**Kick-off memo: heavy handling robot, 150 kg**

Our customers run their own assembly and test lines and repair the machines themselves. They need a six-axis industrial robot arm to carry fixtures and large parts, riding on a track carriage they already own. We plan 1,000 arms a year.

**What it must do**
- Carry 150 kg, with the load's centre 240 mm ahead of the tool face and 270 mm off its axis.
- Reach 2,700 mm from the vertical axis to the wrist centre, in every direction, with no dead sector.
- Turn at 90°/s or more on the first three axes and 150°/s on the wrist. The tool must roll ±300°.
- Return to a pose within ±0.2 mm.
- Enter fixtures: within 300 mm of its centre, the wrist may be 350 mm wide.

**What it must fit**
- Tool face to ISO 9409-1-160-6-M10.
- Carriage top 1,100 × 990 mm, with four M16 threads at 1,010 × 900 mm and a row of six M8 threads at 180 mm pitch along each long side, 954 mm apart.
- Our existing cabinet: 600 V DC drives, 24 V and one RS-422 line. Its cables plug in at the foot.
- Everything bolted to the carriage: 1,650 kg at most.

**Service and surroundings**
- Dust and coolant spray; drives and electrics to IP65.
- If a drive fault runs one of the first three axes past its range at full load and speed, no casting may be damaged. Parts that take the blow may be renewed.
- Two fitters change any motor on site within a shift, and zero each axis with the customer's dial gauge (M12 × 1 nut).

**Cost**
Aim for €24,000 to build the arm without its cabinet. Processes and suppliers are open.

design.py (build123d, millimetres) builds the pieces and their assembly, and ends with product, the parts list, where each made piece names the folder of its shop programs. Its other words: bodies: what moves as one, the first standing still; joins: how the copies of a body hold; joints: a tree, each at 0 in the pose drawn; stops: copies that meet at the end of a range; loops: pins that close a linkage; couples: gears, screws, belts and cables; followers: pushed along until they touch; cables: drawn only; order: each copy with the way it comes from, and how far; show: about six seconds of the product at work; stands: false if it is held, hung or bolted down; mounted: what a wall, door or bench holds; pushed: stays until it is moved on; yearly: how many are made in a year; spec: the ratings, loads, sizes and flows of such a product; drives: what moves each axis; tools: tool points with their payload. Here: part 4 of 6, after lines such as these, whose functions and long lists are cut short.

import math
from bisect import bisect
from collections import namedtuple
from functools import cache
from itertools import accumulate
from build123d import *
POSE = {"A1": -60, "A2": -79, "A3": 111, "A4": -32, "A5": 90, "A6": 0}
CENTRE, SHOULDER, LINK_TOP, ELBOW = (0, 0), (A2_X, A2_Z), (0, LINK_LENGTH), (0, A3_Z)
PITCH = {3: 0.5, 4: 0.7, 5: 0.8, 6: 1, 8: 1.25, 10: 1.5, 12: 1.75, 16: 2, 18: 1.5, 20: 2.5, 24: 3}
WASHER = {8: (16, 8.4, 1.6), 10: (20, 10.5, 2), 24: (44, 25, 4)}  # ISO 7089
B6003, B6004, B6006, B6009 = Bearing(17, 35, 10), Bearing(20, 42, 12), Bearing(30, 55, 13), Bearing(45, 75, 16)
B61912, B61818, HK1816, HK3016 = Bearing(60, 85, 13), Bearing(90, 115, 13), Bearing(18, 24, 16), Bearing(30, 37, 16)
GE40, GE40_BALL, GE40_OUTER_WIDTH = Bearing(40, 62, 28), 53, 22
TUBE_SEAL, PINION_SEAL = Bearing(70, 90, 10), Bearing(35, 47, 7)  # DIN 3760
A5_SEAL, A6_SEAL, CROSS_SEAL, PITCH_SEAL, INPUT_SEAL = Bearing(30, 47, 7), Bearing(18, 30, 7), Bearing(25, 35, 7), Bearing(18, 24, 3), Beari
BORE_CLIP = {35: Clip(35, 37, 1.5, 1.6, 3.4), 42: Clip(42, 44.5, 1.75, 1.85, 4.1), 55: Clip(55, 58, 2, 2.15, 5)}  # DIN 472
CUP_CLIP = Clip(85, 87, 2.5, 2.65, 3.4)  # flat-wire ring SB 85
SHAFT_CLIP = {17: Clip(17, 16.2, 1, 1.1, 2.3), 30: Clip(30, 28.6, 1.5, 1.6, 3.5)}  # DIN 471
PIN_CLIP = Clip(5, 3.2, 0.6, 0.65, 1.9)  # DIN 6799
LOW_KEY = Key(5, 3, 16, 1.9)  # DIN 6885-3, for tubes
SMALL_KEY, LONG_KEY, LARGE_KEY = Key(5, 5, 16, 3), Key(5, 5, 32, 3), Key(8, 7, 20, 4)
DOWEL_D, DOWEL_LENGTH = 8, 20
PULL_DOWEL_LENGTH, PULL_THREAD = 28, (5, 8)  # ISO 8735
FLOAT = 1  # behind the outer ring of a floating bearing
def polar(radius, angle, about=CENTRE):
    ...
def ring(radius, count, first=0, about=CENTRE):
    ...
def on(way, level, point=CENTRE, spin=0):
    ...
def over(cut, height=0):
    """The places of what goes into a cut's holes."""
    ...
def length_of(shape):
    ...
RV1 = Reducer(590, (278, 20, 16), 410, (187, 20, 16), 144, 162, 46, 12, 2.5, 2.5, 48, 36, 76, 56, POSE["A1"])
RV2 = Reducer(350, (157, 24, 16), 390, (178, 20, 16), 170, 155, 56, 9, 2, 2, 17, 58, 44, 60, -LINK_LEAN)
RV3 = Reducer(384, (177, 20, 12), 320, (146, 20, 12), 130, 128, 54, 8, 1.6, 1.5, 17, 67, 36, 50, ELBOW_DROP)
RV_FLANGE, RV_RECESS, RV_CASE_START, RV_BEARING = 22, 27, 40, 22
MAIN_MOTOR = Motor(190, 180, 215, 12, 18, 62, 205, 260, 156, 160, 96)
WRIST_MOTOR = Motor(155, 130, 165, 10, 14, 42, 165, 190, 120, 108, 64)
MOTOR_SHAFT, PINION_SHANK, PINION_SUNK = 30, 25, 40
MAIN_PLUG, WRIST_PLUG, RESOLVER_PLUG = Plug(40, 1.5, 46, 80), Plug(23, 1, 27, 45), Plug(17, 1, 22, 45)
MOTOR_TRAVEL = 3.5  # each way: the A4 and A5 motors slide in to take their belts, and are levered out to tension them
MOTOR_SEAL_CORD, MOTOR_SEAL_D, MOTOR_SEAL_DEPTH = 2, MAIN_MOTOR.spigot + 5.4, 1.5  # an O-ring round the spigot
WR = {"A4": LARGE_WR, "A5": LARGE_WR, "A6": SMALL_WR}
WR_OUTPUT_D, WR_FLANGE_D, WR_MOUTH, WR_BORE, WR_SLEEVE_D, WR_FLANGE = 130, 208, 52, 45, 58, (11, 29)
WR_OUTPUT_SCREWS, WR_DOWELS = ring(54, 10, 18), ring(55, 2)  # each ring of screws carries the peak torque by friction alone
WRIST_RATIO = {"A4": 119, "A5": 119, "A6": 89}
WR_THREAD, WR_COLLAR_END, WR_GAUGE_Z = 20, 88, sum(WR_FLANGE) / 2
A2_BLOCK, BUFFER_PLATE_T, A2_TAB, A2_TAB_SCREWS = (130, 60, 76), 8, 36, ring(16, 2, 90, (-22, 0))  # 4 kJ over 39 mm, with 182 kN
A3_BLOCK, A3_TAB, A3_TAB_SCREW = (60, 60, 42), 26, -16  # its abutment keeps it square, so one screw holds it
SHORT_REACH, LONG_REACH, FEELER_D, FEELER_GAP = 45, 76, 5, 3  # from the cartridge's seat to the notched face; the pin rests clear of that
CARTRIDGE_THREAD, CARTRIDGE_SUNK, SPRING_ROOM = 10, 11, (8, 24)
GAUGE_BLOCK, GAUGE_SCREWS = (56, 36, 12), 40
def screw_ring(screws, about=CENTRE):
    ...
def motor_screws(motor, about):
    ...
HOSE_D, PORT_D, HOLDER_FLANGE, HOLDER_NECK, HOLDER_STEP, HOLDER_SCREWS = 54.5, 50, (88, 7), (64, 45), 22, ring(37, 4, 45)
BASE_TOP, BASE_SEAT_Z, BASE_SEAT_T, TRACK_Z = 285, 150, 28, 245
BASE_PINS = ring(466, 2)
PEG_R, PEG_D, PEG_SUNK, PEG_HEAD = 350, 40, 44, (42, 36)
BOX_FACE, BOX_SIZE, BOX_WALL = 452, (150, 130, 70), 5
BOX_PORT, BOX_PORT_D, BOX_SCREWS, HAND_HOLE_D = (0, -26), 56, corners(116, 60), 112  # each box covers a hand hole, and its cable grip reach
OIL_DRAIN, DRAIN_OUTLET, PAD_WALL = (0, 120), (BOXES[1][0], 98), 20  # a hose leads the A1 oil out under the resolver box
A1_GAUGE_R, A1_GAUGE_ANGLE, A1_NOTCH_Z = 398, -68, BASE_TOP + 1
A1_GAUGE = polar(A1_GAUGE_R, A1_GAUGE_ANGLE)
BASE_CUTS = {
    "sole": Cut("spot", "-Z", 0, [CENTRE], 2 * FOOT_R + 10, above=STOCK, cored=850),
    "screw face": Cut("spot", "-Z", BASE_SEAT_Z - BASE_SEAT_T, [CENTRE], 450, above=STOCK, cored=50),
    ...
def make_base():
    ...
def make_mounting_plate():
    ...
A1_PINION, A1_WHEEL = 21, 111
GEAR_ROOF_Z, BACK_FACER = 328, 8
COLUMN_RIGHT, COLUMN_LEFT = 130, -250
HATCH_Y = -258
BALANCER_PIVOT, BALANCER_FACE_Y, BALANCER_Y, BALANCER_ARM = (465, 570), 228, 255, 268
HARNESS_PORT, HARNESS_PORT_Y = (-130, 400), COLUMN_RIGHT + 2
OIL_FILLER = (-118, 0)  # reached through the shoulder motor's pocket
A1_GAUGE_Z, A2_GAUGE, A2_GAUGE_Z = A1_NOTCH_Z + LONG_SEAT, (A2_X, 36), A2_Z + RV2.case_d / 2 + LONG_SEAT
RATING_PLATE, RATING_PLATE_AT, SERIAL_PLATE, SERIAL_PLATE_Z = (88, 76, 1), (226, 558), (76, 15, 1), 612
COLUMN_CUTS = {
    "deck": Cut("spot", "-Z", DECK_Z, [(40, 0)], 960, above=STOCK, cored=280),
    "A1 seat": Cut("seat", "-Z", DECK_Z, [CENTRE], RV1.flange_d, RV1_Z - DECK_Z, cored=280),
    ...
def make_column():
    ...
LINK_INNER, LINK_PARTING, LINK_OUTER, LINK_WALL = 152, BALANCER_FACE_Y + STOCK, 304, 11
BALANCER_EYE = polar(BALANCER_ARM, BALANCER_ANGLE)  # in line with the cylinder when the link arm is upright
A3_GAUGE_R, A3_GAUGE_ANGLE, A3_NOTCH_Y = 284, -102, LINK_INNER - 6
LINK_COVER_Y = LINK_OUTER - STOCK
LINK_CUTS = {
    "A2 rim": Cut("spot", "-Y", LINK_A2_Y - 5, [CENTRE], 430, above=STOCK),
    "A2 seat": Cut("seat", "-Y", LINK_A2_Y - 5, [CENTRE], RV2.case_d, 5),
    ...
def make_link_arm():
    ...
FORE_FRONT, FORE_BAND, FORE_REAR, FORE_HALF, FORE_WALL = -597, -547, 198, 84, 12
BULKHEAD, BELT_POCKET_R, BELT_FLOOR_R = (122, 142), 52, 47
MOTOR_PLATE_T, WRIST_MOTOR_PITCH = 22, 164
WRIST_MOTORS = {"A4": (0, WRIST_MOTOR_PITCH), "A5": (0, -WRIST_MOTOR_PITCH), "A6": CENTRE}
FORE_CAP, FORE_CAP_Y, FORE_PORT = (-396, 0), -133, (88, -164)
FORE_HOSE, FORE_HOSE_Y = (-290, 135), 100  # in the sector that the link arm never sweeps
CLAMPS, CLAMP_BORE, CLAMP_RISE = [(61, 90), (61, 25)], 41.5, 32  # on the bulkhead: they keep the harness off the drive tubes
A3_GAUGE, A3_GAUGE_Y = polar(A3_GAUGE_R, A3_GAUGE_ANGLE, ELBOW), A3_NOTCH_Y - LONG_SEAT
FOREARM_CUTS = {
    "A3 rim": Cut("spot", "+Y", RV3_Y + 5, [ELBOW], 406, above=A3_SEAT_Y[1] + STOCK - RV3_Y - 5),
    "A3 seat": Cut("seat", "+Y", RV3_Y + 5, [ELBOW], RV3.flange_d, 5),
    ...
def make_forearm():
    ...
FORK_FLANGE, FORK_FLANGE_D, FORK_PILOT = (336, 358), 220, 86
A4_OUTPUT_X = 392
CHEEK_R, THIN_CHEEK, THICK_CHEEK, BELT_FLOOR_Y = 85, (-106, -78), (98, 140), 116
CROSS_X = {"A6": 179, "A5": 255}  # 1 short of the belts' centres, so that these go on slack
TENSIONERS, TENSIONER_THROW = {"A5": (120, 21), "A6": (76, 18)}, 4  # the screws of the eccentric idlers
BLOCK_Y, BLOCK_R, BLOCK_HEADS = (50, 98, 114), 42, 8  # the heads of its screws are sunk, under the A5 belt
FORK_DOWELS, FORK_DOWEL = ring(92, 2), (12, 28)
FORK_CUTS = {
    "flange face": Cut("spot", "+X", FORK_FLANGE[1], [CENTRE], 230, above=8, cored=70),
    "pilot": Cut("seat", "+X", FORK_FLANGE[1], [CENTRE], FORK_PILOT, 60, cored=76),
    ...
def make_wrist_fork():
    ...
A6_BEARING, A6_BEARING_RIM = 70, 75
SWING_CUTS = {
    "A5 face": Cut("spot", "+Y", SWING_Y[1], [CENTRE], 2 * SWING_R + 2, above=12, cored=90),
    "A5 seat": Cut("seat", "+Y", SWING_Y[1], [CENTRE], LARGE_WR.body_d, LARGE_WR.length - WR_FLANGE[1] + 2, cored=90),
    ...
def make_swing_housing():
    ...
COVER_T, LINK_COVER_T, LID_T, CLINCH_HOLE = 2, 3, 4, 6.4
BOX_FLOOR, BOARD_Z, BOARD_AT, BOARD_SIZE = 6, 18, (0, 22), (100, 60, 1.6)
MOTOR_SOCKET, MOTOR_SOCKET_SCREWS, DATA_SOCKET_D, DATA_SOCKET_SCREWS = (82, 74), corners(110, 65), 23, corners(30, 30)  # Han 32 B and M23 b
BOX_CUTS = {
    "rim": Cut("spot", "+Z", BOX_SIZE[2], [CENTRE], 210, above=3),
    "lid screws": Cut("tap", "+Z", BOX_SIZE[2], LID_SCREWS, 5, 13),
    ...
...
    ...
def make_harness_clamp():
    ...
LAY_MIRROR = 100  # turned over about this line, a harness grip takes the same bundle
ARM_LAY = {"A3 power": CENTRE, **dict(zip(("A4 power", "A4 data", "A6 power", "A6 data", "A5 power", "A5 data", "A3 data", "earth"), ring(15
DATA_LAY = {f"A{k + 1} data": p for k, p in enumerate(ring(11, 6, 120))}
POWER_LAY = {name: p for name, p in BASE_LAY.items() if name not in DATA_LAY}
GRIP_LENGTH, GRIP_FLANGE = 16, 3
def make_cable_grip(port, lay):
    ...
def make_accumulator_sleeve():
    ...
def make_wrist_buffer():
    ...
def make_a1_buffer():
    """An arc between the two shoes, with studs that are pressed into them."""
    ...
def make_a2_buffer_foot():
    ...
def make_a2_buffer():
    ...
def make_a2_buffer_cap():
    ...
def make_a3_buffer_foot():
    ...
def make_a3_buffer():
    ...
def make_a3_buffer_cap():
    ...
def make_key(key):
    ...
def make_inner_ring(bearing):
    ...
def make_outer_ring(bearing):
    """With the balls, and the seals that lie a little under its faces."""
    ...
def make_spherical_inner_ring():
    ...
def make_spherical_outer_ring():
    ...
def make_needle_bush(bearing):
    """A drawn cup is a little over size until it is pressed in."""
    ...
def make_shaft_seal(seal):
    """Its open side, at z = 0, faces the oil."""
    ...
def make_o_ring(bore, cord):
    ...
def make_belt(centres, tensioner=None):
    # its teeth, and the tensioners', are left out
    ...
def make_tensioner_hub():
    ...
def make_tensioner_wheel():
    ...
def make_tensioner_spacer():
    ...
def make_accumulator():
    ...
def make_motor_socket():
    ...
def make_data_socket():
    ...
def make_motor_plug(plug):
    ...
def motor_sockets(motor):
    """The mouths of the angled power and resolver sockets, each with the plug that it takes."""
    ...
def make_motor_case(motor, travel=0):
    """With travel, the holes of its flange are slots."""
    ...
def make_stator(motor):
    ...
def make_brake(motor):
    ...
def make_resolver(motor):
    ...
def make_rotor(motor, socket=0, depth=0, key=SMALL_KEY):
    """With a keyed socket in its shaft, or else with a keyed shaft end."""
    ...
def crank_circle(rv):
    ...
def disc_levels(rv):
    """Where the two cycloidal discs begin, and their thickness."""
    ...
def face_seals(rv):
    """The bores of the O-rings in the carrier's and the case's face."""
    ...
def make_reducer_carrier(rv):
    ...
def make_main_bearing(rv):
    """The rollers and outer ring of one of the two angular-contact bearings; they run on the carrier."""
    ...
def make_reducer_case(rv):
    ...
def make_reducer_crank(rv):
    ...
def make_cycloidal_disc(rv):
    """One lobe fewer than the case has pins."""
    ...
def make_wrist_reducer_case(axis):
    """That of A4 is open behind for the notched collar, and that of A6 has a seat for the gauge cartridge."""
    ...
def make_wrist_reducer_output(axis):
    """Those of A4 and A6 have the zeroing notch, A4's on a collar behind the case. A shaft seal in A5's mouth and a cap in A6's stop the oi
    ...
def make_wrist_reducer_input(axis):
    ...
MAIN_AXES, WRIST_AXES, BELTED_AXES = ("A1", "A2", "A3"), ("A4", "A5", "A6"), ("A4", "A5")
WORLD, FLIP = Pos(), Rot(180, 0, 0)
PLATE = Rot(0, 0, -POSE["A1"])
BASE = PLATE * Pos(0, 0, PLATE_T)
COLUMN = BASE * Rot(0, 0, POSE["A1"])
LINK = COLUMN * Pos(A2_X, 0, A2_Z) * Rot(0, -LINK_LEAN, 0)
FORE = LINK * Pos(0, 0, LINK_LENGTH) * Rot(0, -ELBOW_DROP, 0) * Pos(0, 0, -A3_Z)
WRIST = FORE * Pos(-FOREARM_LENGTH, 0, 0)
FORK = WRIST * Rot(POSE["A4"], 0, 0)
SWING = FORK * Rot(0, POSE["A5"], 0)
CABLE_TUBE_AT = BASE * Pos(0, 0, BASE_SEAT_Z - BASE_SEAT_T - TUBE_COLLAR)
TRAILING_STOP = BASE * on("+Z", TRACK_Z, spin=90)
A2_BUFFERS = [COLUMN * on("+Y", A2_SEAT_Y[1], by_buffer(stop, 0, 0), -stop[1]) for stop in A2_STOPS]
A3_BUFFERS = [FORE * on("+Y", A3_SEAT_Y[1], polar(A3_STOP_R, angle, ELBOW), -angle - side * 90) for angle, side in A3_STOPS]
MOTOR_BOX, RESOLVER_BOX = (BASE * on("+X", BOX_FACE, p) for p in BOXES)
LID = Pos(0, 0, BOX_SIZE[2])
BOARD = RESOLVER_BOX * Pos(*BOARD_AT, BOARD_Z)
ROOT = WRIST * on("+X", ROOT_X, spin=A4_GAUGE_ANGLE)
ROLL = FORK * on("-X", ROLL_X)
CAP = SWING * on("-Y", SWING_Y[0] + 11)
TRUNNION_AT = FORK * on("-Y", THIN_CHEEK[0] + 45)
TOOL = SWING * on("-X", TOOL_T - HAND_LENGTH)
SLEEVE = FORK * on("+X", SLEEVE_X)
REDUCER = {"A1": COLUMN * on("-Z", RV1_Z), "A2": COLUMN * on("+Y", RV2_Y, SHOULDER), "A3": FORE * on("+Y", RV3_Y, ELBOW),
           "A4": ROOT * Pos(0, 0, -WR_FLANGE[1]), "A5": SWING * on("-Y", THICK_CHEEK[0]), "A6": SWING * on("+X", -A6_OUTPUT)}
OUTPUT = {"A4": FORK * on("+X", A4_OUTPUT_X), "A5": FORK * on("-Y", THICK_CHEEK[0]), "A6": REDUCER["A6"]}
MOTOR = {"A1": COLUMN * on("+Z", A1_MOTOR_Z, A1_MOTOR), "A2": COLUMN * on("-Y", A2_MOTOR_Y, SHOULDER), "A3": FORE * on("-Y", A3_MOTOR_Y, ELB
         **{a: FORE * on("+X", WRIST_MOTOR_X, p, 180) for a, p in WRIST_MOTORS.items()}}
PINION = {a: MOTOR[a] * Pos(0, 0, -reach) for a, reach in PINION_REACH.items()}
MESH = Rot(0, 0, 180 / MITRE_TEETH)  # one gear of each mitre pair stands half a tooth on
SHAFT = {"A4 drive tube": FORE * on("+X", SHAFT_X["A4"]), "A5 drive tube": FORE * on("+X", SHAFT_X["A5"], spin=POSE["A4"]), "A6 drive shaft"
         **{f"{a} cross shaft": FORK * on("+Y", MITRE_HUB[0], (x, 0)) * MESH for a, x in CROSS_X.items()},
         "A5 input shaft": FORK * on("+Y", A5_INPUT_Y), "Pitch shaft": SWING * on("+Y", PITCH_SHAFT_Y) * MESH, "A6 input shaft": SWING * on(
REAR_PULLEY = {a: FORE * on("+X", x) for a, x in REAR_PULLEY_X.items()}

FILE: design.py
CROSS_PULLEY = {a: FORK * on("+Y", y, (CROSS_X[a], 0)) for a, y in CROSS_PULLEY_Y.items()}
TURNED_OVER = PULLEY_WIDTH + PULLEY_FLANGE[1]  # the two pulleys of a belt have their flanges on opposite sides
PINS = [frame * on("+Y", BALANCER_FACE_Y - PIN_SUNK, p) for frame, p in ((COLUMN, BALANCER_PIVOT), (LINK, BALANCER_EYE))]
PIVOT, EYE = ((pin * Pos(0, 0, PIN_SHOULDER + GE40.width / 2)).position for pin in PINS)
CYLINDER = Pos(PIVOT) * Rot(0, math.degrees(math.atan2((EYE - PIVOT).X, (EYE - PIVOT).Z)), 0)
ROD_EYE = CYLINDER * Pos(0, 0, (EYE - PIVOT).length)
HEAD_AT = CYLINDER * Pos(0, 0, HEAD_Z)
GLAND_AT = HEAD_AT * Pos(0, 0, HEAD_T - 20)
PISTON_AT = ROD_EYE * Pos(0, 0, -ROD_END)
TENSIONER = {a: FORK * on("+Y", y - 1, polar(TENSIONER_THROW, 0, TENSIONERS[a])) for a, y in CROSS_PULLEY_Y.items()}
HUB_COVERS = [LINK * on("+Y", LINK_COVER_Y, p) for p in (CENTRE, LINK_TOP)]
HOLDERS = [COLUMN * on("+Y", HARNESS_PORT_Y, HARNESS_PORT), *(cover * Pos(0, 0, LINK_COVER_T) for cover in HUB_COVERS), FORE * on("+Y", FORE_HOSE_Y, FORE_HOSE)]
EARTHS = [frame * over(cuts["earth screw"])[0] for frame, cuts in ((BASE, BASE_CUTS), (LINK, LINK_CUTS), (FORE, FOREARM_CUTS))]
DRAIN_ELBOW, DRAIN_NIPPLE = BASE * over(BASE_CUTS["oil drain"])[0], BASE * on("-X", BOX_FACE - PAD_WALL, DRAIN_OUTLET)
GAUGES = [COLUMN * on("+Z", A1_GAUGE_Z, A1_GAUGE, A1_GAUGE_ANGLE + 90), COLUMN * on("+Z", A2_GAUGE_Z, A2_GAUGE), FORE * on("-Y", A3_GAUGE_Y, A3_GAUGE, A3_GAUGE_ANGLE + 90),
          ROOT * on("+X", A4_GAUGE_X, A4_GAUGE, 90), FORK * over(FORK_CUTS["gauge face"])[0] * Rot(0, 0, 90)]
CARTRIDGES = [seat * Pos(0, 0, -CARTRIDGE_SUNK) for seat in [*(g * Pos(0, 0, GAUGE_BLOCK[2]) for g in GAUGES), REDUCER["A6"] * on("+X", WR_OUTPUT_D / 2 + SHORT_REACH, (0, WR_GAUGE_Z))]]
FEELERS = [cartridge * on("-Z", FEELER_HEAD) for cartridge in CARTRIDGES]
LONG_FEELERS = 4  # those of A1 to A4


# ---------------------------------------------------------------- the harness's way
def station(body, frame, point, direction):
    return body, (frame * Pos(*point)).position, ((frame * Pos(*direction)).position - frame.position).normalized()


def stations(body, *places):
    return [station(body, {"base": BASE, "column": COLUMN, "link arm": LINK, "forearm": FORE}[body], *place) for place in places]


def in_holder(n, body, sense):
    """At a hose holder's grip and at its mouth. sense: 1 out of the link, -1 into it."""
    return [station(body, HOLDERS[n], (0, 0, z), (0, 0, sense)) for z in (HOLDER_STEP - GRIP_LENGTH / 2, HOLDER_NECK[1])[::sense]]


def bight(start, end, y):
    """The crown of a hose's loop between two points in x and z."""
    return ((start[0] + end[0]) / 2, y, (start[1] + end[1]) / 2), (end[0] - start[0], 0, end[1] - start[1])


def untwisted(runs, side):
    """Gives each station a frame whose z runs along the bundle, and whose x is carried on from the last without twist."""
    out, before = {}, None
    for name, run in runs.items():
        for body, point, direction in run:
            before = direction if before is None else before
            side, before = (side - (before + direction) * (side.dot(direction) / (1 + before.dot(direction)))).normalized(), direction
            out.setdefault(name, []).append((body, Plane(point, x_dir=side, z_dir=direction).location))
    return out


# The loop on the floor of the base winds up and down as A1 turns.
RUNS = untwisted({
    "base": stations("base", ((250, -30, 80), (-1, -0.8, -0.4)), ((20, -260, 27), (-1, -0.3, 0)), ((-230, -130, 27), (0, 1, 0)), ((-62, 0, 27), (1, 0, 0)), ((0, 0, 89), (0, 0, 1)))
    + stations("column", ((0, 0, 374), (0, 0, 1))),
    "column": stations("column", ((-66, 10, 444), (-1, 0.4, 0))),
    "shoulder hose": in_holder(0, "column", 1) + stations("column", ((HARNESS_PORT[0], 330, HARNESS_PORT[1]), (0, 1, 0)), bight(HARNESS_PORT, SHOULDER, 535)) + in_holder(1, "link arm", -1),
    "link": stations("link arm", *(((0, LINK_PARTING + 6, z), (0, 0, 1)) for z in (75, 280, 740))),
    "elbow hose": in_holder(2, "link arm", 1) + stations("forearm", bight(ELBOW, FORE_HOSE, 498), ((FORE_HOSE[0], 348, FORE_HOSE[1]), (0, -1, 0))) + in_holder(3, "forearm", -1),
    "forearm": stations("forearm", ((FORE_HOSE[0], 72, FORE_HOSE[1]), (0, -1, 0)), ((-215, 0, 135), (1, 0, 0)), ((-60, 10, 165), (1, 0.2, 0.1)), ((26, 33, 165), (1, 0.22, -0.32)),
                        *(((BULKHEAD[0] - CLAMP_RISE, y, z + edge), (0, 0, -1)) for (y, z), edge in zip(CLAMPS, (10, -10))),
                        ((FORE_PORT[0], 26, -82), (0, -0.65, -1)), ((FORE_PORT[0], GRIP_LENGTH / 2 - FORE_HALF, FORE_PORT[1]), (0, -1, 0))),
}, MOTOR_BOX.x_axis.direction)
GRIPS = [RUNS[run][end][1] * (WORLD if outward else Rot(0, 0, 2 * LAY_MIRROR) * FLIP) * Pos(0, 0, GRIP_LENGTH / 2)
         for run, end, outward in (("shoulder hose", 0, True), ("shoulder hose", -1, False), ("elbow hose", 0, True), ("elbow hose", -1, False), ("forearm", -1, True))]


# ---------------------------------------------------------------- assembly
def copies(frame, places, piece):
    return [frame * place * piece for place in places]


def key_places(item):
    return [Pos(d / 2 - key.sunk, 0, z) for d, z, key in item.keys]


def seal_place(groove, way):
    """A lip seal whose back looks that way, against the groove's wall."""
    return on(way, groove.start + (0.5 if way == "+Z" else groove.width - 0.5))


def motor_of(a):
    return MAIN_MOTOR if a in MAIN_AXES else WRIST_MOTOR


def plug_places(axes, socket):
    return [MOTOR[a] * motor_sockets(motor_of(a))[socket][0] for a in axes]


def flange_places(axes, height=0):
    return [MOTOR[a] * Pos(*p, motor_of(a).flange + height) for a in axes for p in motor_screws(motor_of(a), CENTRE)]


def crank_places(rv):
    return [Pos(*p) for p in ring(crank_circle(rv), 3)]


def disc_places(rv):
    return [Rot(0, 0, turn) * Pos(rv.throw, 0, z) for turn, z in zip((0, 180), disc_levels(rv))]


def dowel_places(rv):
    return [Pos(rv.carrier_screws[0], 0, -DOWEL_LENGTH / 2), Rot(0, 0, rv.clock) * Pos(rv.case_screws[0], 0, rv.length - DOWEL_LENGTH / 2)]


if __name__ == "__main__":
    assembly = Compound(children=[
        PLATE * make_mounting_plate(),  # Mounting plate-1
        PLATE * Pos(*BASE_PINS[0], 1) * make_dowel(20, 50),  # Locating pin-1
        PLATE * Pos(*BASE_PINS[1], 1) * make_sword_pin(),  # Sword pin-1
        BASE * make_base(),  # Base-1
        *copies(BASE, over(BASE_CUTS["anchor faces"]), make_washer(24)),  # Anchor washer
        *copies(BASE, over(BASE_CUTS["anchor faces"], 4), make_anchor_bolt()),  # Anchor bolt
        CABLE_TUBE_AT * make_cable_tube(),  # Cable tube-1
        *copies(CABLE_TUBE_AT, [FLIP, Pos(0, 0, length_of(CABLE_TUBE))], make_tube_bush()),  # Tube bush
        *copies(TRAILING_STOP, SHOES, make_trailing_stop()),  # Trailing stop
        TRAILING_STOP * make_a1_buffer(),  # A1 buffer-1
        *copies(WORLD, A2_BUFFERS, make_a2_buffer_foot()),  # A2 buffer foot
        *copies(WORLD, A2_BUFFERS, make_a2_buffer()),  # A2 buffer
        *copies(WORLD, A2_BUFFERS, make_a2_buffer_cap()),  # A2 buffer cap
        *copies(COLUMN, over(COLUMN_CUTS["buffer screws"], BUFFER_PLATE_T), make_screw(8, 20)),  # A2 buffer screw
        *copies(WORLD, A3_BUFFERS, make_a3_buffer_foot()),  # A3 buffer foot
        *copies(WORLD, A3_BUFFERS, make_a3_buffer()),  # A3 buffer
        *copies(WORLD, A3_BUFFERS, make_a3_buffer_cap()),  # A3 buffer cap
        *copies(FORE, over(FOREARM_CUTS["buffer screws"], BUFFER_PLATE_T), make_screw(8, 25)),  # A3 buffer screw
        *copies(WORLD, [MOTOR_BOX, RESOLVER_BOX], make_junction_box()),  # Junction box
        *copies(BASE, over(BASE_CUTS["box screws"], BOX_FLOOR), make_screw(6, 16)),  # Box screw
        MOTOR_BOX * Pos(*BOX_PORT, BOX_FLOOR) * make_cable_grip(BOX_PORT_D, POWER_LAY),  # Power cable grip-1
        RESOLVER_BOX * Pos(*BOX_PORT, BOX_FLOOR) * make_cable_grip(BOX_PORT_D, DATA_LAY),  # Data cable grip-1
        *copies(WORLD, EARTHS, make_washer(8)),  # Earth washer
        *copies(WORLD, [earth * Pos(0, 0, WASHER[8][2]) for earth in EARTHS], make_screw(8, 12)),  # Earth screw
        DRAIN_ELBOW * make_drain_elbow(),  # Drain elbow-1
        DRAIN_NIPPLE * make_drain_nipple(),  # Drain nipple-1
        *copies(BASE, over(BASE_CUTS["drain outlet"]), make_oil_plug()),  # Drain plug
        BOARD * make_resolver_board(),  # Resolver board-1
        *copies(RESOLVER_BOX, over(BOX_CUTS["board seats"], BOARD_SIZE[2]), make_screw(3, 8)),  # Board screw
        MOTOR_BOX * LID * make_motor_box_lid(),  # Motor box lid-1
        *copies(MOTOR_BOX, over(BOX_CUTS["lid screws"], LID_T), make_screw(5, 16)),  # Lid screw
        MOTOR_BOX * LID * Pos(0, 0, LID_T) * make_motor_socket(),  # Motor socket-1
        *copies(MOTOR_BOX * LID, over(lid_cuts(MOTOR_SOCKET_SCREWS)["socket screws"], 4), make_screw(4, 8)),  # Motor socket screw
        RESOLVER_BOX * LID * make_resolver_box_lid(),  # Resolver box lid-1
        *copies(RESOLVER_BOX, over(BOX_CUTS["lid screws"], LID_T), make_screw(5, 16)),  # Lid screw
        RESOLVER_BOX * LID * Pos(0, 0, LID_T) * make_data_socket(),  # Data socket-1
        *copies(RESOLVER_BOX * LID, over(lid_cuts(DATA_SOCKET_SCREWS)["socket screws"], 4), make_screw(4, 8)),  # Data socket screw
        COLUMN * make_column(),  # Column-1
        COLUMN * over(COLUMN_CUTS["stop peg"], -PEG_SUNK)[0] * make_stop_peg(),  # Stop peg-1
        COLUMN * on("-Y", HATCH_Y) * make_column_cover(),  # Column cover-1
        *copies(COLUMN, over(COLUMN_CUTS["hatch screws"], COVER_T), make_screw(6, 12)),  # Column cover screw
        COLUMN * on("-Y", COLUMN_LEFT, RATING_PLATE_AT) * make_rating_plate(),  # Rating plate-1
        COLUMN * on("-Y", COLUMN_LEFT, (RATING_PLATE_AT[0], SERIAL_PLATE_Z)) * make_serial_plate(),  # Serial plate-1
        *copies(COLUMN, over(COLUMN_CUTS["rib threads"]), make_thread_cap()),  # Thread cap
        COLUMN * over(COLUMN_CUTS["A2 oil plugs"])[0] * make_oil_plug(),  # Column plug-1
        COLUMN * over(COLUMN_CUTS["A2 oil plugs"])[1] * make_drain_hose(),  # A2 drain hose-1
        COLUMN * Pos(0, 0, GEAR_ROOF_Z + B61818.width + 2) * make_shaft_seal(TUBE_SEAL),  # Cable tube seal-1
        COLUMN * Pos(*OIL_FILLER, GEAR_ROOF_Z + 6) * make_filler_plug(),  # Filler plug-1
        *copies(WORLD, [MOTOR[a] * Pos(0, 0, -MOTOR_SEAL_DEPTH / 2) for a in MAIN_AXES], make_o_ring(MAIN_MOTOR.spigot, MOTOR_SEAL_CORD)),  # Motor O-ring
        FORE * over(FOREARM_CUTS["pinion seal"])[0] * Rot(180, 0, 0) * make_shaft_seal(PINION_SEAL),  # A3 pinion seal-1
        COLUMN * Pos(0, 0, SUN_Z) * make_sun_gear(),  # Sun gear-1
        *copies(COLUMN * Pos(0, 0, SUN_Z), key_places(SUN), make_key(LARGE_KEY)),  # Sun gear key
        COLUMN * Pos(0, 0, WHEEL_Z) * make_centre_wheel(),  # Centre wheel-1
        *copies(COLUMN, [Pos(0, 0, SUN_Z), Pos(0, 0, GEAR_ROOF_Z)], make_inner_ring(B61818)),  # Sun bearing inner ring
        *copies(COLUMN, [Pos(0, 0, SUN_Z), Pos(0, 0, GEAR_ROOF_Z)], make_outer_ring(B61818)),  # Sun bearing outer ring
        REDUCER["A1"] * make_reducer_carrier(RV1),  # A1 carrier-1
        REDUCER["A1"] * Rot(0, 0, RV1.clock) * make_reducer_case(RV1),  # A1 pin ring-1
        *copies(REDUCER["A1"], [Pos(0, 0, RV_CASE_START), on("-Z", RV1.length - 2)], make_main_bearing(RV1)),  # A1 main bearing
        *copies(REDUCER["A1"], crank_places(RV1), make_reducer_crank(RV1)),  # A1 crank
        *copies(REDUCER["A1"], disc_places(RV1), make_cycloidal_disc(RV1)),  # A1 cycloidal disc
        REDUCER["A1"] * Pos(0, 0, SEAL_GROOVE[0] / 2) * make_o_ring(face_seals(RV1)[0], SEAL_CORD),  # A1 carrier O-ring-1
        REDUCER["A1"] * Pos(0, 0, RV1.length - SEAL_GROOVE[0] / 2) * make_o_ring(face_seals(RV1)[1], SEAL_CORD),  # A1 case O-ring-1
        *copies(REDUCER["A1"], dowel_places(RV1), make_dowel()),  # A1 dowel
        PINION["A1"] * make_a1_pinion(),  # A1 pinion-1
        *copies(PINION["A1"], key_places(PINIONS["A1"]), make_key(LARGE_KEY)),  # A1 pinion key
        REDUCER["A2"] * make_reducer_carrier(RV2),  # A2 carrier-1
        REDUCER["A2"] * Rot(0, 0, RV2.clock) * make_reducer_case(RV2),  # A2 pin ring-1
        *copies(REDUCER["A2"], [Pos(0, 0, RV_CASE_START), on("-Z", RV2.length - 2)], make_main_bearing(RV2)),  # A2 main bearing
        *copies(REDUCER["A2"], crank_places(RV2), make_reducer_crank(RV2)),  # A2 crank
        *copies(REDUCER["A2"], disc_places(RV2), make_cycloidal_disc(RV2)),  # A2 cycloidal disc
        REDUCER["A2"] * Pos(0, 0, SEAL_GROOVE[0] / 2) * make_o_ring(face_seals(RV2)[0], SEAL_CORD),  # A2 carrier O-ring-1
        REDUCER["A2"] * Pos(0, 0, RV2.length - SEAL_GROOVE[0] / 2) * make_o_ring(face_seals(RV2)[1], SEAL_CORD),  # A2 case O-ring-1
        *copies(REDUCER["A2"], dowel_places(RV2), make_dowel()),  # A2 dowel
        PINION["A2"] * make_a2_pinion(),  # A2 pinion-1
        *copies(PINION["A2"], key_places(PINIONS["A2"]), make_key(LARGE_KEY)),  # A2 pinion key
        REDUCER["A3"] * make_reducer_carrier(RV3),  # A3 carrier-1
        REDUCER["A3"] * Rot(0, 0, RV3.clock) * make_reducer_case(RV3),  # A3 pin ring-1
        *copies(REDUCER["A3"], [Pos(0, 0, RV_CASE_START), on("-Z", RV3.length - 2)], make_main_bearing(RV3)),  # A3 main bearing
        *copies(REDUCER["A3"], crank_places(RV3), make_reducer_crank(RV3)),  # A3 crank
        *copies(REDUCER["A3"], disc_places(RV3), make_cycloidal_disc(RV3)),  # A3 cycloidal disc
        REDUCER["A3"] * Pos(0, 0, SEAL_GROOVE[0] / 2) * make_o_ring(face_seals(RV3)[0], SEAL_CORD),  # A3 carrier O-ring-1
        REDUCER["A3"] * Pos(0, 0, RV3.length - SEAL_GROOVE[0] / 2) * make_o_ring(face_seals(RV3)[1], SEAL_CORD),  # A3 case O-ring-1
        *copies(REDUCER["A3"], dowel_places(RV3), make_dowel()),  # A3 dowel
        PINION["A3"] * make_a3_pinion(),  # A3 pinion-1
        *copies(PINION["A3"], key_places(PINIONS["A3"]), make_key(LARGE_KEY)),  # A3 pinion key
        *copies(COLUMN, over(COLUMN_CUTS["A1 screws"], RV_FLANGE), make_screw(16, 45)),  # A1 carrier screw
        *copies(BASE, [on("-Z", BASE_SEAT_Z - BASE_SEAT_T, p) for p in screw_ring(RV1.case_screws)], make_screw(16, 50)),  # A1 case screw
        *copies(COLUMN, over(COLUMN_CUTS["A2 screw faces"]), make_screw(16, 60)),  # A2 carrier screw
        *copies(LINK, over(LINK_CUTS["A2 screw faces"]), make_screw(16, 70)),  # A2 case screw
        *copies(FORE, over(FOREARM_CUTS["A3 screws"], RV_FLANGE), make_screw(12, 45)),  # A3 carrier screw
        *copies(LINK, over(LINK_CUTS["A3 screw faces"]), make_screw(12, 40)),  # A3 case screw
        *copies(WORLD, [MOTOR[a] for a in MAIN_AXES], make_motor_case(MAIN_MOTOR)),  # Main motor case
        *copies(WORLD, [MOTOR[a] for a in MAIN_AXES], make_stator(MAIN_MOTOR)),  # Main motor stator
        *copies(WORLD, [MOTOR[a] for a in MAIN_AXES], make_brake(MAIN_MOTOR)),  # Main motor brake
        *copies(WORLD, [MOTOR[a] for a in MAIN_AXES], make_resolver(MAIN_MOTOR)),  # Main motor resolver
        *copies(WORLD, plug_places(MAIN_AXES, 0), make_motor_plug(MAIN_PLUG)),  # Main power plug
        *copies(WORLD, flange_places(MAIN_AXES), make_screw(12, 40)),  # Main motor screw
        *copies(WORLD, [MOTOR[a] for a in BELTED_AXES], make_motor_case(WRIST_MOTOR, MOTOR_TRAVEL)),  # Wrist motor case
        MOTOR["A6"] * make_motor_case(WRIST_MOTOR),  # A6 motor case-1
        *copies(WORLD, [MOTOR[a] for a in BELTED_AXES], make_stator(WRIST_MOTOR)),  # Wrist motor stator
        MOTOR["A6"] * make_stator(WRIST_MOTOR),  # A6 motor stator-1
        *copies(WORLD, [MOTOR[a] for a in BELTED_AXES], make_brake(WRIST_MOTOR)),  # Wrist motor brake
        MOTOR["A6"] * make_brake(WRIST_MOTOR),  # A6 motor brake-1
        *copies(WORLD, [MOTOR[a] for a in BELTED_AXES], make_resolver(WRIST_MOTOR)),  # Wrist motor resolver
        MOTOR["A6"] * make_resolver(WRIST_MOTOR),  # A6 motor resolver-1
        *copies(WORLD, plug_places(WRIST_AXES, 0), make_motor_plug(WRIST_PLUG)),  # Wrist power plug
        *copies(WORLD, plug_places(POSE, 1), make_motor_plug(RESOLVER_PLUG)),  # Resolver plug
        *copies(WORLD, flange_places(WRIST_AXES), make_washer(10)),  # Wrist motor washer
        *copies(WORLD, flange_places(WRIST_AXES, WASHER[10][2]), make_screw(10, 35)),  # Wrist motor screw
        *copies(WORLD, [MOTOR[a] for a in MAIN_AXES], make_rotor(MAIN_MOTOR, PINION_SHANK, PINION_SUNK, LARGE_KEY)),  # Main motor rotor
        *copies(WORLD, [MOTOR[a] for a in BELTED_AXES], make_rotor(WRIST_MOTOR)),  # Wrist motor rotor
        MOTOR["A6"] * Rot(0, 0, 180 + POSE["A4"]) * make_rotor(WRIST_MOTOR, 17, A6_SOCKET + END_PLAY),  # A6 motor rotor-1
        LINK * make_link_arm(),  # Link arm-1
        HUB_COVERS[0] * make_shoulder_cover(),  # Shoulder cover-1
        HUB_COVERS[1] * make_elbow_cover(),  # Elbow cover-1
        *copies(WORLD, [cover * on("-Z", 0, p) for cover in HUB_COVERS for p in HOLDER_SCREWS], make_clinch_nut()),  # Clinch nut
        *copies(LINK, over(LINK_CUTS["cover screws"], LINK_COVER_T), make_screw(6, 12)),  # Link cover screw
        *copies(LINK, over(LINK_CUTS["A2 oil plugs"]) + over(LINK_CUTS["A3 oil plugs"]), make_oil_plug()),  # Oil plug
        FORE * make_forearm(),  # Forearm-1
        *copies(FORE, over(FOREARM_CUTS["plug threads"]), make_oil_plug()),  # Forearm plug
        *copies(FORE, over(FOREARM_CUTS["accessory threads"]), make_screw(8, 10)),  # Accessory screw
        *copies(WORLD, [LINK * over(LINK_CUTS["cap bore"], -12)[0], FORE * over(FOREARM_CUTS["cap bore"], -12)[0]], make_core_cap()),  # Core cap
        *copies(WORLD, HOLDERS, make_hose_holder()),  # Hose holder
        *copies(WORLD, [holder * Pos(*p, HOLDER_FLANGE[1]) for holder in HOLDERS for p in HOLDER_SCREWS], make_screw(5, 16)),  # Holder screw
        *copies(WORLD, GRIPS, make_cable_grip(PORT_D, ARM_LAY)),  # Harness grip
        *copies(FORE, [on("-X", BULKHEAD[0], p) for p in CLAMPS], make_harness_clamp()),  # Harness clamp
        *copies(FORE, over(FOREARM_CUTS["clamp screws"]), make_screw(6, 50)),  # Clamp screw
        *copies(WORLD, GAUGES, make_gauge_block()),  # Gauge block
        *copies(WORLD, [g * p for g in GAUGES for p in over(GAUGE_CUTS["screws"])], make_screw(5, 20)),  # Gauge screw
        *copies(WORLD, CARTRIDGES, make_gauge_cartridge()),  # Gauge cartridge
        *copies(WORLD, [place * Pos(0, 0, CARTRIDGE_COLLAR) for place in CARTRIDGES], make_gauge_cap()),  # Gauge cap
        *copies(WORLD, FEELERS[:LONG_FEELERS], make_long_gauge_pin()),  # Long gauge pin
        *copies(WORLD, FEELERS[LONG_FEELERS:], make_gauge_pin()),  # Gauge pin
        *copies(WORLD, [pin * Pos(0, 0, FEELER_HEAD) for pin in FEELERS], make_circlip(PIN_CLIP)),  # Gauge clip
        *copies(WORLD, [pin * Pos(0, 0, FEELER_HEAD + PIN_CLIP.thickness) for pin in FEELERS], make_gauge_spring()),  # Gauge spring
        FORE * on("+X", FORE_REAR) * make_motor_plate(),  # Motor plate-1
        *copies(FORE * on("+X", FORE_REAR), over(MOTOR_PLATE_CUTS["screws"]), make_screw(8, 30)),  # Motor plate screw
        *copies(FORE, over(FOREARM_CUTS["plate dowels"], -DOWEL_LENGTH / 2), make_dowel()),  # Motor plate dowel
        SHAFT["A4 drive tube"] * make_a4_drive_tube(),  # A4 drive tube-1
        *copies(SHAFT["A4 drive tube"], key_places(A4_TUBE), make_key(LOW_KEY)),  # A4 drive tube key

        SHAFT["A5 drive tube"] * make_a5_drive_tube(),  # A5 drive tube-1
        *copies(SHAFT["A5 drive tube"], key_places(A5_TUBE), make_key(LOW_KEY)),  # A5 drive tube key
        SHAFT["A6 drive shaft"] * make_a6_drive_shaft(),  # A6 drive shaft-1
        SHAFT["A6 drive shaft"] * key_places(A6_SHAFT)[0] * make_key(SMALL_KEY),  # A6 drive shaft key-1
        SHAFT["A6 drive shaft"] * key_places(A6_SHAFT)[1] * make_key(LONG_KEY),  # A6 motor key-1
        SHAFT["A5 cross shaft"] * make_a5_cross_shaft(),  # A5 cross shaft-1
        *copies(SHAFT["A5 cross shaft"], key_places(cross_shaft("A5")), make_key(SMALL_KEY)),  # A5 cross shaft key
        SHAFT["A6 cross shaft"] * make_a6_cross_shaft(),  # A6 cross shaft-1
        *copies(SHAFT["A6 cross shaft"], key_places(cross_shaft("A6")), make_key(SMALL_KEY)),  # A6 cross shaft key
        SHAFT["A5 input shaft"] * make_a5_input_shaft(),  # A5 input shaft-1
        *copies(SHAFT["A5 input shaft"], key_places(A5_INPUT), make_key(SMALL_KEY)),  # A5 input shaft key
        SHAFT["Pitch shaft"] * make_pitch_shaft(),  # Pitch shaft-1
        *copies(SHAFT["Pitch shaft"], key_places(PITCH_SHAFT), make_key(SMALL_KEY)),  # Pitch shaft key
        SHAFT["A6 input shaft"] * make_a6_input_shaft(),  # A6 input shaft-1
        *copies(SHAFT["A6 input shaft"], key_places(A6_INPUT), make_key(SMALL_KEY)),  # A6 input shaft key
        *copies(WORLD, [REAR_PULLEY["A4"], FORK * on("-Y", CROSS_PULLEY_Y["A5"] + TURNED_OVER)], make_pulley_45()),  # Pulley 45
        *copies(WORLD, [*(FORE * on("-X", REAR_PULLEY_X[a] + TURNED_OVER, WRIST_MOTORS[a], 180) for a in ("A4", "A5")), REAR_PULLEY["A5"] * Rot(0, 0, POSE["A4"])], make_pulley_30()),  # Pulley 30
        *copies(WORLD, [CROSS_PULLEY["A5"] * MESH, CROSS_PULLEY["A6"] * MESH, SWING * on("-Y", CROSS_PULLEY_Y["A6"] + TURNED_OVER) * MESH.inverse()], make_pulley_17()),  # Pulley 17
        *copies(WORLD, [REAR_PULLEY["A4"] * Rot(0, 0, 90), REAR_PULLEY["A5"] * Rot(0, 0, -90)], make_belt(WRIST_MOTOR_PITCH)),  # Motor belt
        FORK * on("-Y", CROSS_PULLEY_Y["A5"] + TURNED_OVER) * make_belt(CROSS_X["A5"], TENSIONERS["A5"]),  # A5 wrist belt-1
        FORK * on("-Y", CROSS_PULLEY_Y["A6"] + TURNED_OVER) * make_belt(CROSS_X["A6"], TENSIONERS["A6"]),  # A6 wrist belt-1
        *copies(WORLD, TENSIONER.values(), make_tensioner_hub()),  # Tensioner hub
        *copies(WORLD, TENSIONER.values(), make_tensioner_wheel()),  # Tensioner wheel
        FORK * on("+Y", BELT_FLOOR_Y, TENSIONERS["A6"]) * make_tensioner_spacer(),  # Tensioner spacer-1
        TENSIONER["A5"] * Pos(-TENSIONER_THROW, 0, TENSIONER_HUB) * make_screw(8, 35),  # A5 tensioner screw-1
        TENSIONER["A6"] * Pos(-TENSIONER_THROW, 0, TENSIONER_HUB) * make_screw(8, 60),  # A6 tensioner screw-1
        FORK * on("+X", CROSS_X["A5"]) * make_mitre_gear(FORK_MITRE, 30, RIGHT_HAND),  # Mitre gear 30-1
        SLEEVE * make_nose_sleeve(),  # Nose sleeve-1
        SLEEVE * Pos(0, 0, CLIP_RIM) * make_inner_ring(B6003),  # Nose bearing inner ring-1
        SLEEVE * Pos(0, 0, CLIP_RIM) * make_outer_ring(B6003),  # Nose bearing outer ring-1
        *copies(FORK, [on("+Y", 0, (CROSS_X[a], 0)) * MESH for a in ("A5", "A6")], make_mitre_gear(FORK_MITRE, 17, LEFT_HAND)),  # Mitre gear 17
        FORK * on("+X", CROSS_X["A6"]) * make_mitre_gear(FORK_MITRE, 17, RIGHT_HAND),  # Nose mitre gear-1
        SWING * on("-Y", 0) * MESH.inverse() * make_mitre_gear(SWING_MITRE, 17, LEFT_HAND),  # Pitch mitre gear-1
        SWING * on("-X", 0) * make_mitre_gear(SWING_MITRE, 17, RIGHT_HAND),  # Input mitre gear-1
        *copies(FORE, [on("-X", BULKHEAD[1])], make_inner_ring(B6009)),  # A4 tube bearing inner ring
        *copies(FORE, [on("-X", BULKHEAD[1])], make_outer_ring(B6009)),  # A4 tube bearing outer ring
        *copies(WORLD, [FORE * on("+X", FORE_REAR), FORK * on("+X", TUBE_BEARING_X)], make_inner_ring(B6006)),  # A5 tube bearing inner ring
        *copies(WORLD, [FORE * on("+X", FORE_REAR), FORK * on("+X", TUBE_BEARING_X)], make_outer_ring(B6006)),  # A5 tube bearing outer ring
        *copies(FORE, over(FOREARM_CUTS["pinion way"], FLOAT), make_inner_ring(B6006)),  # A3 pinion bearing inner ring
        *copies(FORE, over(FOREARM_CUTS["pinion way"], FLOAT), make_outer_ring(B6006)),  # A3 pinion bearing outer ring
        *copies(FORK, [on(way, y, (CROSS_X["A5"], 0)) for way, y in (("+Y", BLOCK_Y[0]), ("-Y", BLOCK_Y[2]))], make_inner_ring(B6004)),  # A5 cross bearing inner ring
        *copies(FORK, [on(way, y, (CROSS_X["A5"], 0)) for way, y in (("+Y", BLOCK_Y[0]), ("-Y", BLOCK_Y[2]))], make_outer_ring(B6004)),  # A5 cross bearing outer ring
        *copies(FORK, [on(way, y, (CROSS_X["A6"], 0)) for way, y in (("+Y", BLOCK_Y[0]), ("-Y", BLOCK_Y[2]))], make_inner_ring(B6004)),  # A6 cross bearing inner ring
        *copies(FORK, [on(way, y, (CROSS_X["A6"], 0)) for way, y in (("+Y", BLOCK_Y[0]), ("-Y", BLOCK_Y[2]))], make_outer_ring(B6004)),  # A6 cross bearing outer ring
        FORK * on("+Y", CHEEK_BEARING_Y) * make_inner_ring(B6009),  # Cheek bearing inner ring-1
        FORK * on("+Y", CHEEK_BEARING_Y) * make_outer_ring(B6009),  # Cheek bearing outer ring-1
        CAP * make_pitch_cup(),  # Pitch cup-1
        CAP * Pos(0, 0, length_of(PITCH_CUP) - END_CAP[1]) * make_end_cap(*END_CAP),  # End cap-1
        CAP * Pos(0, 0, CLIP_RIM) * make_inner_ring(B6003),  # Pitch bearing inner ring-1
        CAP * Pos(0, 0, CLIP_RIM) * make_outer_ring(B6003),  # Pitch bearing outer ring-1
        *copies(SWING, [on("+X", -A6_BEARING)], make_inner_ring(B6004)),  # A6 input bearing inner ring
        *copies(SWING, [on("+X", -A6_BEARING)], make_outer_ring(B6004)),  # A6 input bearing outer ring
        *copies(TRUNNION_AT, [Pos()], make_inner_ring(B61912)),  # Trunnion bearing inner ring
        *copies(TRUNNION_AT, [Pos()], make_outer_ring(B61912)),  # Trunnion bearing outer ring
        SHAFT["A5 input shaft"] * on("-Z", length_of(A5_INPUT.shape)) * make_needle_bush(HK1816),  # Needle bearing-1
        *copies(SHAFT["A5 drive tube"], [on("-Z", NEEDLE_DEPTH), on("+Z", A5_END - NEEDLE_DEPTH)], make_needle_bush(HK1816)),  # A6 steady bearing
        SHAFT["A5 drive tube"] * Pos(0, 0, STEADY_Z) * make_needle_bush(HK3016),  # A5 steady bearing-1
        FORK * on("+X", CROSS_X["A5"] + MITRE_HUB[1]) * make_shim(30, 42, 1),  # Tube gear shim-1
        *copies(FORK, [on("+Y", MITRE_HUB[1], (CROSS_X[a], 0)) for a in ("A5", "A6")], make_shim(20, 28, 2)),  # Cross gear shim
        *copies(WORLD, [FORK * on("+X", CROSS_X["A6"] + MITRE_HUB[1]), SWING * on("-Y", -MITRE_HUB[1])], make_shim(17, 24, GEAR_SHIM)),  # Shaft gear shim
        SWING * on("-X", -MITRE_HUB[1]) * make_shim(20, 28, A6_BEARING - B6004.width - MITRE_HUB[1]),  # Input gear shim-1
        FORK * on("+Y", CHEEK_BEARING_Y + B6009.width) * make_shim(45, 55, 4),  # Pulley shim-1
        *copies(WORLD, [frame * on("-Z", CLIP_RIM) for frame in (SLEEVE, CAP)], make_circlip(BORE_CLIP[35])),  # Circlip 35
        SWING * on("-X", -A6_BEARING) * make_circlip(BORE_CLIP[42]),  # Circlip 42-1
        *copies(WORLD, [FORE * over(FOREARM_CUTS["pinion way"], FLOAT + B6006.width)[0], ROLL * Pos(0, 0, ROLL_BEARING)], make_circlip(BORE_CLIP[55])),  # Circlip 55
        CAP * Pos(0, 0, CUP_FLANGE) * make_circlip(CUP_CLIP),  # Circlip 85-1
        *copies(WORLD, [SHAFT["A6 drive shaft"] * Pos(0, 0, A6_CLIP_Z), SHAFT["Pitch shaft"] * on("-Z", PITCH_CLIP_Z)], make_circlip(SHAFT_CLIP[17])),  # Circlip 17
        SHAFT["A5 drive tube"] * Pos(0, 0, A5_CLIP_Z) * make_circlip(SHAFT_CLIP[30]),  # Circlip 30-1
        ROLL * on("-Z", ROLL_SEAL) * make_shaft_seal(A5_SEAL),  # A5 tube seal-1
        SLEEVE * Pos(0, 0, SLEEVE_SEAL) * make_shaft_seal(A6_SEAL),  # A6 shaft seal-1
        *copies(FORK, [on("+Y", BLOCK_Y[0] + B6004.width + 2, (CROSS_X[a], 0)) for a in ("A5", "A6")], make_shaft_seal(CROSS_SEAL)),  # Cross shaft seal
        SHAFT["A5 input shaft"] * Pos(0, 0, PITCH_SEAL_Z) * make_shaft_seal(PITCH_SEAL),  # Pitch shaft seal-1
        REDUCER["A4"] * make_wrist_reducer_case("A4"),  # A4 reducer case-1
        OUTPUT["A4"] * make_wrist_reducer_output("A4"),  # A4 reducer output-1
        WRIST * on("+X", A4_OUTPUT_X) * make_wrist_reducer_input("A4"),  # A4 reducer input-1
        REDUCER["A5"] * make_wrist_reducer_case("A5"),  # A5 reducer case-1
        OUTPUT["A5"] * make_wrist_reducer_output("A5"),  # A5 reducer output-1
        OUTPUT["A5"] * make_wrist_reducer_input("A5"),  # A5 reducer input-1
        OUTPUT["A5"] * on("-Z", INPUT_SEAL.width) * make_shaft_seal(INPUT_SEAL),  # A5 input seal-1
        REDUCER["A6"] * make_wrist_reducer_case("A6"),  # A6 reducer case-1
        OUTPUT["A6"] * make_wrist_reducer_output("A6"),  # A6 reducer output-1
        OUTPUT["A6"] * make_wrist_reducer_input("A6"),  # A6 reducer input-1
        OUTPUT["A6"] * on("-Z", OUTPUT_CAP[1]) * make_end_cap(*OUTPUT_CAP),  # Output cap-1
        *copies(WORLD, [REDUCER[a] * on("-Z", WR_FLANGE[0], p) for a in WRIST_AXES for p in WR[a].screws], make_screw(8, 35)),  # Wrist reducer screw
        ROOT * make_wrist_root(),  # Wrist root-1
        *copies(ROOT, over(ROOT_CUTS["arm screws"]), make_screw(10, 100)),  # Wrist root screw
        ROLL * make_roll_flange(),  # Roll flange-1
        *copies(ROLL, over(ROLL_CUTS["screws"]), make_washer(10)),  # Roll flange washer
        *copies(ROLL, over(ROLL_CUTS["screws"], WASHER[10][2]), make_screw(10, 40)),  # Roll flange screw
        FORK * make_wrist_fork(),  # Wrist fork-1
        *copies(ROLL, over(ROLL_CUTS["fork dowels"], -FORK_DOWEL[1] / 2), make_dowel(*FORK_DOWEL)),  # Fork dowel
        *copies(ROLL, over(ROLL_CUTS["fork screws"], FORK_FLANGE[1] - FORK_FLANGE[0]), make_washer(10)),  # Fork washer
        *copies(ROLL, over(ROLL_CUTS["fork screws"], FORK_FLANGE[1] - FORK_FLANGE[0] + WASHER[10][2]), make_screw(10, 45)),  # Fork screw
        *copies(FORK, over(FORK_CUTS["upper buffer seat"]) + over(FORK_CUTS["lower buffer seat"]), make_wrist_buffer()),  # A5 buffer
        *copies(WORLD, [FORK * over(FORK_CUTS["upper oil plug"])[0], FORK * over(FORK_CUTS["lower oil plug"])[0], SWING * over(SWING_CUTS["oil plug"])[0]], make_oil_plug()),  # Wrist plug
        FORK * make_cross_block(),  # Cross block-1
        *copies(FORK, over(CROSS_BLOCK_CUTS["screws"]), make_screw(8, 25)),  # Cross block screw
        *copies(FORK, over(FORK_CUTS["output screws"]), make_washer(10)),  # Cheek washer
        *copies(FORK, over(FORK_CUTS["output screws"], WASHER[10][2]), make_screw(10, 25)),  # Cheek screw
        FORK * make_belt_cover(),  # Belt cover-1
        *copies(FORK, over(BELT_COVER_CUTS["heads"]), make_screw(5, 30)),  # Belt cover screw
        TRUNNION_AT * make_trunnion(),  # Trunnion-1
        *copies(TRUNNION_AT, over(TRUNNION_CUTS["screws"]), make_screw(5, 16)),  # Trunnion screw
        SWING * make_swing_housing(),  # Swing housing-1
        CAP * make_swing_cap(),  # Swing cap-1
        *copies(CAP, over(SWING_CAP_CUTS["screws"]), make_screw(6, 20)),  # Swing cap screw
        TOOL * make_tool_flange(),  # Tool flange-1
        *copies(TOOL, over(TOOL_CUTS["screws"]), make_screw(10, 25)),  # Tool flange screw
        *copies(WORLD, [face * Pos(*p, -DOWEL_LENGTH / 2) for face in (OUTPUT["A4"], OUTPUT["A6"]) for p in WR_DOWELS], make_dowel()),  # Wrist dowel
        *copies(FORK, over(FORK_CUTS["output dowels"], -PULL_DOWEL_LENGTH), make_pull_dowel()),  # Cheek dowel
        *copies(WORLD, PINS, make_balancer_pin()),  # Balancer pin
        *copies(WORLD, [pin * Pos(0, 0, PIN_SHOULDER) for pin in PINS], make_spherical_inner_ring()),  # Balancer bearing inner ring
        *copies(WORLD, [pin * Pos(0, 0, PIN_SHOULDER) for pin in PINS], make_spherical_outer_ring()),  # Balancer bearing outer ring
        *copies(WORLD, [pin * Pos(0, 0, length_of(BALANCER_PIN)) for pin in PINS], make_pin_retainer()),  # Pin retainer
        *copies(WORLD, [pin * Pos(0, 0, length_of(BALANCER_PIN) + length_of(RETAINER)) for pin in PINS], make_screw(12, 25)),  # Retainer screw
        *copies(WORLD, [end * on("+Y", -EYE_WIDTH / 2, spin=spin) for end, spin in ((CYLINDER, -90), (ROD_EYE, 90))], make_balancer_eye()),  # Balancer eye
        CYLINDER * Pos(0, 0, EYE_FLAT - 5) * make_cylinder_foot(),  # Cylinder foot-1
        CYLINDER * Pos(0, 0, FOOT_Z) * make_cylinder_barrel(),  # Cylinder barrel-1
        CYLINDER * Pos(0, 0, YOKE_Z) * make_accumulator_yoke(),  # Accumulator yoke-1
        HEAD_AT * make_cylinder_head(),  # Cylinder head-1
        *copies(HEAD_AT, over(HEAD_CUTS["plug"]), make_oil_plug()),  # Gallery plug
        *copies(HEAD_AT, over(HEAD_CUTS["other plug"]), make_oil_plug()),  # Burst plug
        *copies(HEAD_AT, over(HEAD_CUTS["valve port"]), make_fill_valve()),  # Fill valve
        *copies(HEAD_AT, over(HEAD_CUTS["gauge port"]), make_pressure_gauge()),  # Pressure gauge
        *copies(CYLINDER, [Pos(*p, YOKE_Z) for p in ACCUMULATORS], make_accumulator_sleeve()),  # Yoke sleeve
        *copies(HEAD_AT, over(HEAD_CUTS["accumulator ports"]), make_accumulator()),  # Accumulator
        GLAND_AT * make_gland(),  # Gland-1
        *copies(GLAND_AT, over(GLAND_CUTS["screws"]), make_screw(10, 30)),  # Gland screw
        GLAND_AT * seal_place(ROD_SEAL, "+Z") * make_lip_seal(ROD_SEAL),  # Rod seal-1
        GLAND_AT * seal_place(ROD_WIPER, "-Z") * make_lip_seal(ROD_WIPER),  # Rod wiper-1
        GLAND_AT * Pos(0, 0, ROD_BAND.start) * make_guide_band(ROD_BAND),  # Rod guide band-1
        GLAND_AT * Pos(0, 0, GLAND_SEAL.start + GLAND_SEAL.width / 2) * make_o_ring(BORE_SEAL, SEAL_CORD),  # Bore seal-1
        PISTON_AT * seal_place(PISTON_SEAL, "-Z") * make_lip_seal(PISTON_SEAL),  # Piston seal-1
        PISTON_AT * Pos(0, 0, PISTON_BAND.start) * make_guide_band(PISTON_BAND),  # Piston guide band-1
        PISTON_AT * make_piston(),  # Piston-1
        PISTON_AT * make_piston_rod(),  # Piston rod-1
    ])


# ---------------------------------------------------------------- parts list
BLACK, BRIGHT, DARK = "black gloss paint", "steel", "blackened steel"
IRON, CAST_ALLOY, ALLOY, SHEET_ALLOY = "ductile iron", "aluminium A356", "aluminium 6061-T6", "aluminium 5052-H32"
STEEL, C45, GEAR_STEEL, TEMPERED = "structural steel S355", "steel C45", "case-hardening steel 16MnCr5", "alloy steel 42CrMo4"
STAINLESS = "stainless steel 304"
SHAFTING, BEARING_STEEL = "hardened shaft steel", "bearing steel 100Cr6"  # under needles
MADE = {
    (IRON, BLACK): ["Base", "Column", "Link arm"],
    (CAST_ALLOY, BLACK): ["Forearm", "Wrist fork", "Swing housing", "Belt cover", "Junction box"],
    (ALLOY, BLACK): ["Motor plate", "Wrist root", "Roll flange", "Swing cap", "Core cap"],
    (SHEET_ALLOY, BLACK): ["Column cover", "Shoulder cover", "Elbow cover", "Motor box lid", "Resolver box lid"],
    (SHEET_ALLOY, "aluminium"): ["Rating plate", "Serial plate"],
    (ALLOY, "aluminium"): ["Cross block", "Pitch cup", "Pulley 17", "Pulley 30", "Pulley 45"],
    (STEEL, "zinc steel"): ["Mounting plate", "Cable tube", "Gauge block", "Gauge cartridge", "Pin retainer"],
    (STEEL, BLACK): ["Balancer eye", "Cylinder foot", "Cylinder barrel", "Cylinder head", "Accumulator yoke"],
    (STEEL, "chrome"): ["Piston rod"],
    (IRON, DARK): ["Piston", "Gland"],
    (C45, BLACK): ["Trunnion"],
    (C45, DARK): ["Trailing stop"],
    (TEMPERED, BRIGHT): ["Tool flange", "Balancer pin", "A4 drive tube", "A5 cross shaft", "A6 cross shaft", "A5 input shaft", "A6 input shaft", "Nose sleeve"],
    (TEMPERED, DARK): ["Stop peg"],
    (STAINLESS, BRIGHT): ["Gauge pin", "Long gauge pin", "Gauge spring"],
    (SHAFTING, BRIGHT): ["A6 drive shaft", "Pitch shaft"],
    (BEARING_STEEL, BRIGHT): ["A5 drive tube"],
    (GEAR_STEEL, BRIGHT): ["Sun gear", "Centre wheel", "A1 pinion", "A2 pinion", "A3 pinion"],
}
# ISO 4762, grade 10.9: thread, length, count. All threads, the piston's too, take locking and sealing compound
SCREWS = {
    "A1 carrier screw": (16, 45, 20), "A1 case screw": (16, 50, 20), "A2 carrier screw": (16, 60, 24), "A2 case screw": (16, 70, 20), "A3 carrier screw": (12, 45, 20), "A3 case screw": (12, 40, 20),
    "A2 buffer screw": (8, 20, 4), "A3 buffer screw": (8, 25, 2), "Holder screw": (5, 16, 16), "Clamp screw": (6, 50, 2), "Accessory screw": (8, 10, 2), "A5 tensioner screw": (8, 35, 1), "A6 tensioner screw": (8, 60, 1),
    "Earth screw": (8, 12, 3), "Box screw": (6, 16, 8), "Board screw": (3, 8, 4), "Lid screw": (5, 16, 8), "Motor socket screw": (4, 8, 4), "Data socket screw": (4, 8, 4),
    "Column cover screw": (6, 12, 6), "Link cover screw": (6, 12, 12), "Main motor screw": (12, 40, 12), "Wrist motor screw": (10, 35, 12), "Gauge screw": (5, 20, 10), "Motor plate screw": (8, 30, 8),
    "Wrist reducer screw": (8, 35, 36), "Wrist root screw": (10, 100, 12), "Roll flange screw": (10, 40, 10), "Fork screw": (10, 45, 10), "Cross block screw": (8, 25, 2), "Cheek screw": (10, 25, 10),
    "Belt cover screw": (5, 30, 10), "Trunnion screw": (5, 16, 24), "Swing cap screw": (6, 20, 24), "Tool flange screw": (10, 25, 12), "Retainer screw": (12, 25, 2), "Gland screw": (10, 30, 4),
}
BEARINGS = {
    "Sun bearing": ("ball bearing 61818-2RS 90 x 115 x 13", 280), "A3 pinion bearing": ("ball bearing 6006-2RS 30 x 55 x 13", 120), "A4 tube bearing": ("ball bearing 6009-2RS 45 x 75 x 16", 250),
    "A5 tube bearing": ("ball bearing 6006-2RS 30 x 55 x 13", 120), "A5 cross bearing": ("BEARING 6004", 70), "A6 cross bearing": ("BEARING 6004", 70), "A6 input bearing": ("BEARING 6004", 70),
    "Pitch bearing": ("BEARING 6003", 40), "Nose bearing": ("BEARING 6003", 40), "Cheek bearing": ("ball bearing 6009-2RS 45 x 75 x 16", 250),
    "Trunnion bearing": ("ball bearing 61912-2RS 60 x 85 x 13", 200), "Balancer bearing": ("spherical plain bearing GE40 40 x 62 x 28", 320),
}
REDUCERS = dict(zip(MAIN_AXES, (RV1, RV2, RV3)))
RATIO = {**{a: rv.pins * rv.planet / rv.sun for a, rv in REDUCERS.items()}, **WRIST_RATIO}
RATIO["A1"] *= A1_WHEEL / A1_PINION
REDUCER_KG = {"A1": (72, 28, 2.4, 2.6, 10), "A2": (37, 29, 2.3, 3.8, 10), "A3": (26, 14, 1.5, 2, 4)}  # carrier, pin ring, and each bearing, crank and disc
REDUCER_NM = {"A1": 4900, "A2": 7000, "A3": 4400, **{a: wr.torque for a, wr in WR.items()}}
MAIN_TORQUE, WRIST_TORQUE, EFFICIENCY = (36, 108), (11, 35), 0.85  # N m at standstill and at peak; the gearing's efficiency
MAIN_SERVO = "AC servo motor 600 V 4.9 kW, 36 N m at standstill, flange 190, with shaft seal, 24 V brake, resolver and thermistor"
WRIST_SERVO = "AC servo motor 600 V 2.4 kW, 11 N m at standstill, flange 155, with 24 V brake, resolver and thermistor"
SERVOS = {"Main": f"{MAIN_SERVO}, keyed shaft socket {PINION_SHANK}", "Wrist": f"{WRIST_SERVO}, keyed shaft {MOTOR_SHAFT}, slotted flange", "A6": f"{WRIST_SERVO}, keyed shaft socket 17"}
WRIST_REDUCERS = {a: f"hollow cycloidal reducer {WRIST_RATIO[a]}:1, {WR[a].torque} N m, with cross-roller bearing for {WR[a].tilt} N m of tilt, lip seals and {more}"
                  for a, more in zip(WRIST_AXES, ("notched collar", "seal seat", "gauge seat"))}
A2_BUFFER, A3_BUFFER = (f"polyurethane block buffer, 70 Shore D, {size[0]} long between a bonded steel angle and cap" for size in (A2_BLOCK, A3_BLOCK))


def threads(d, points, start, end, male=False, pitch=None):
    return [{"male": male, "d": d, "pitch": pitch or PITCH[d], "from": [*p, start], "to": [*p, end]} for p in points]


def at(frame, *point):
    return [round(v, 3) for v in (frame * Pos(*point)).position]


def way(frame, *vector):
    """A direction of that frame; its z if none is given."""
    return [round(v, 6) for v in ((frame * Pos(*(vector or (0, 0, 1)))).position - frame.position).normalized()]


def plug_threads(motor):
    return [{"male": True, "d": plug.thread, "pitch": plug.pitch, "from": at(mouth), "to": at(mouth, 0, 0, -12)} for mouth, plug in motor_sockets(motor)]


def bought(name, grams, finish=BRIGHT, **more):
    return {"bought": name, "grams": grams, "finish": finish, **more}


pieces = {name: {"folder": name.lower().replace(" ", "_"), "material": material, "finish": finish} for (material, finish), names in MADE.items() for name in names}
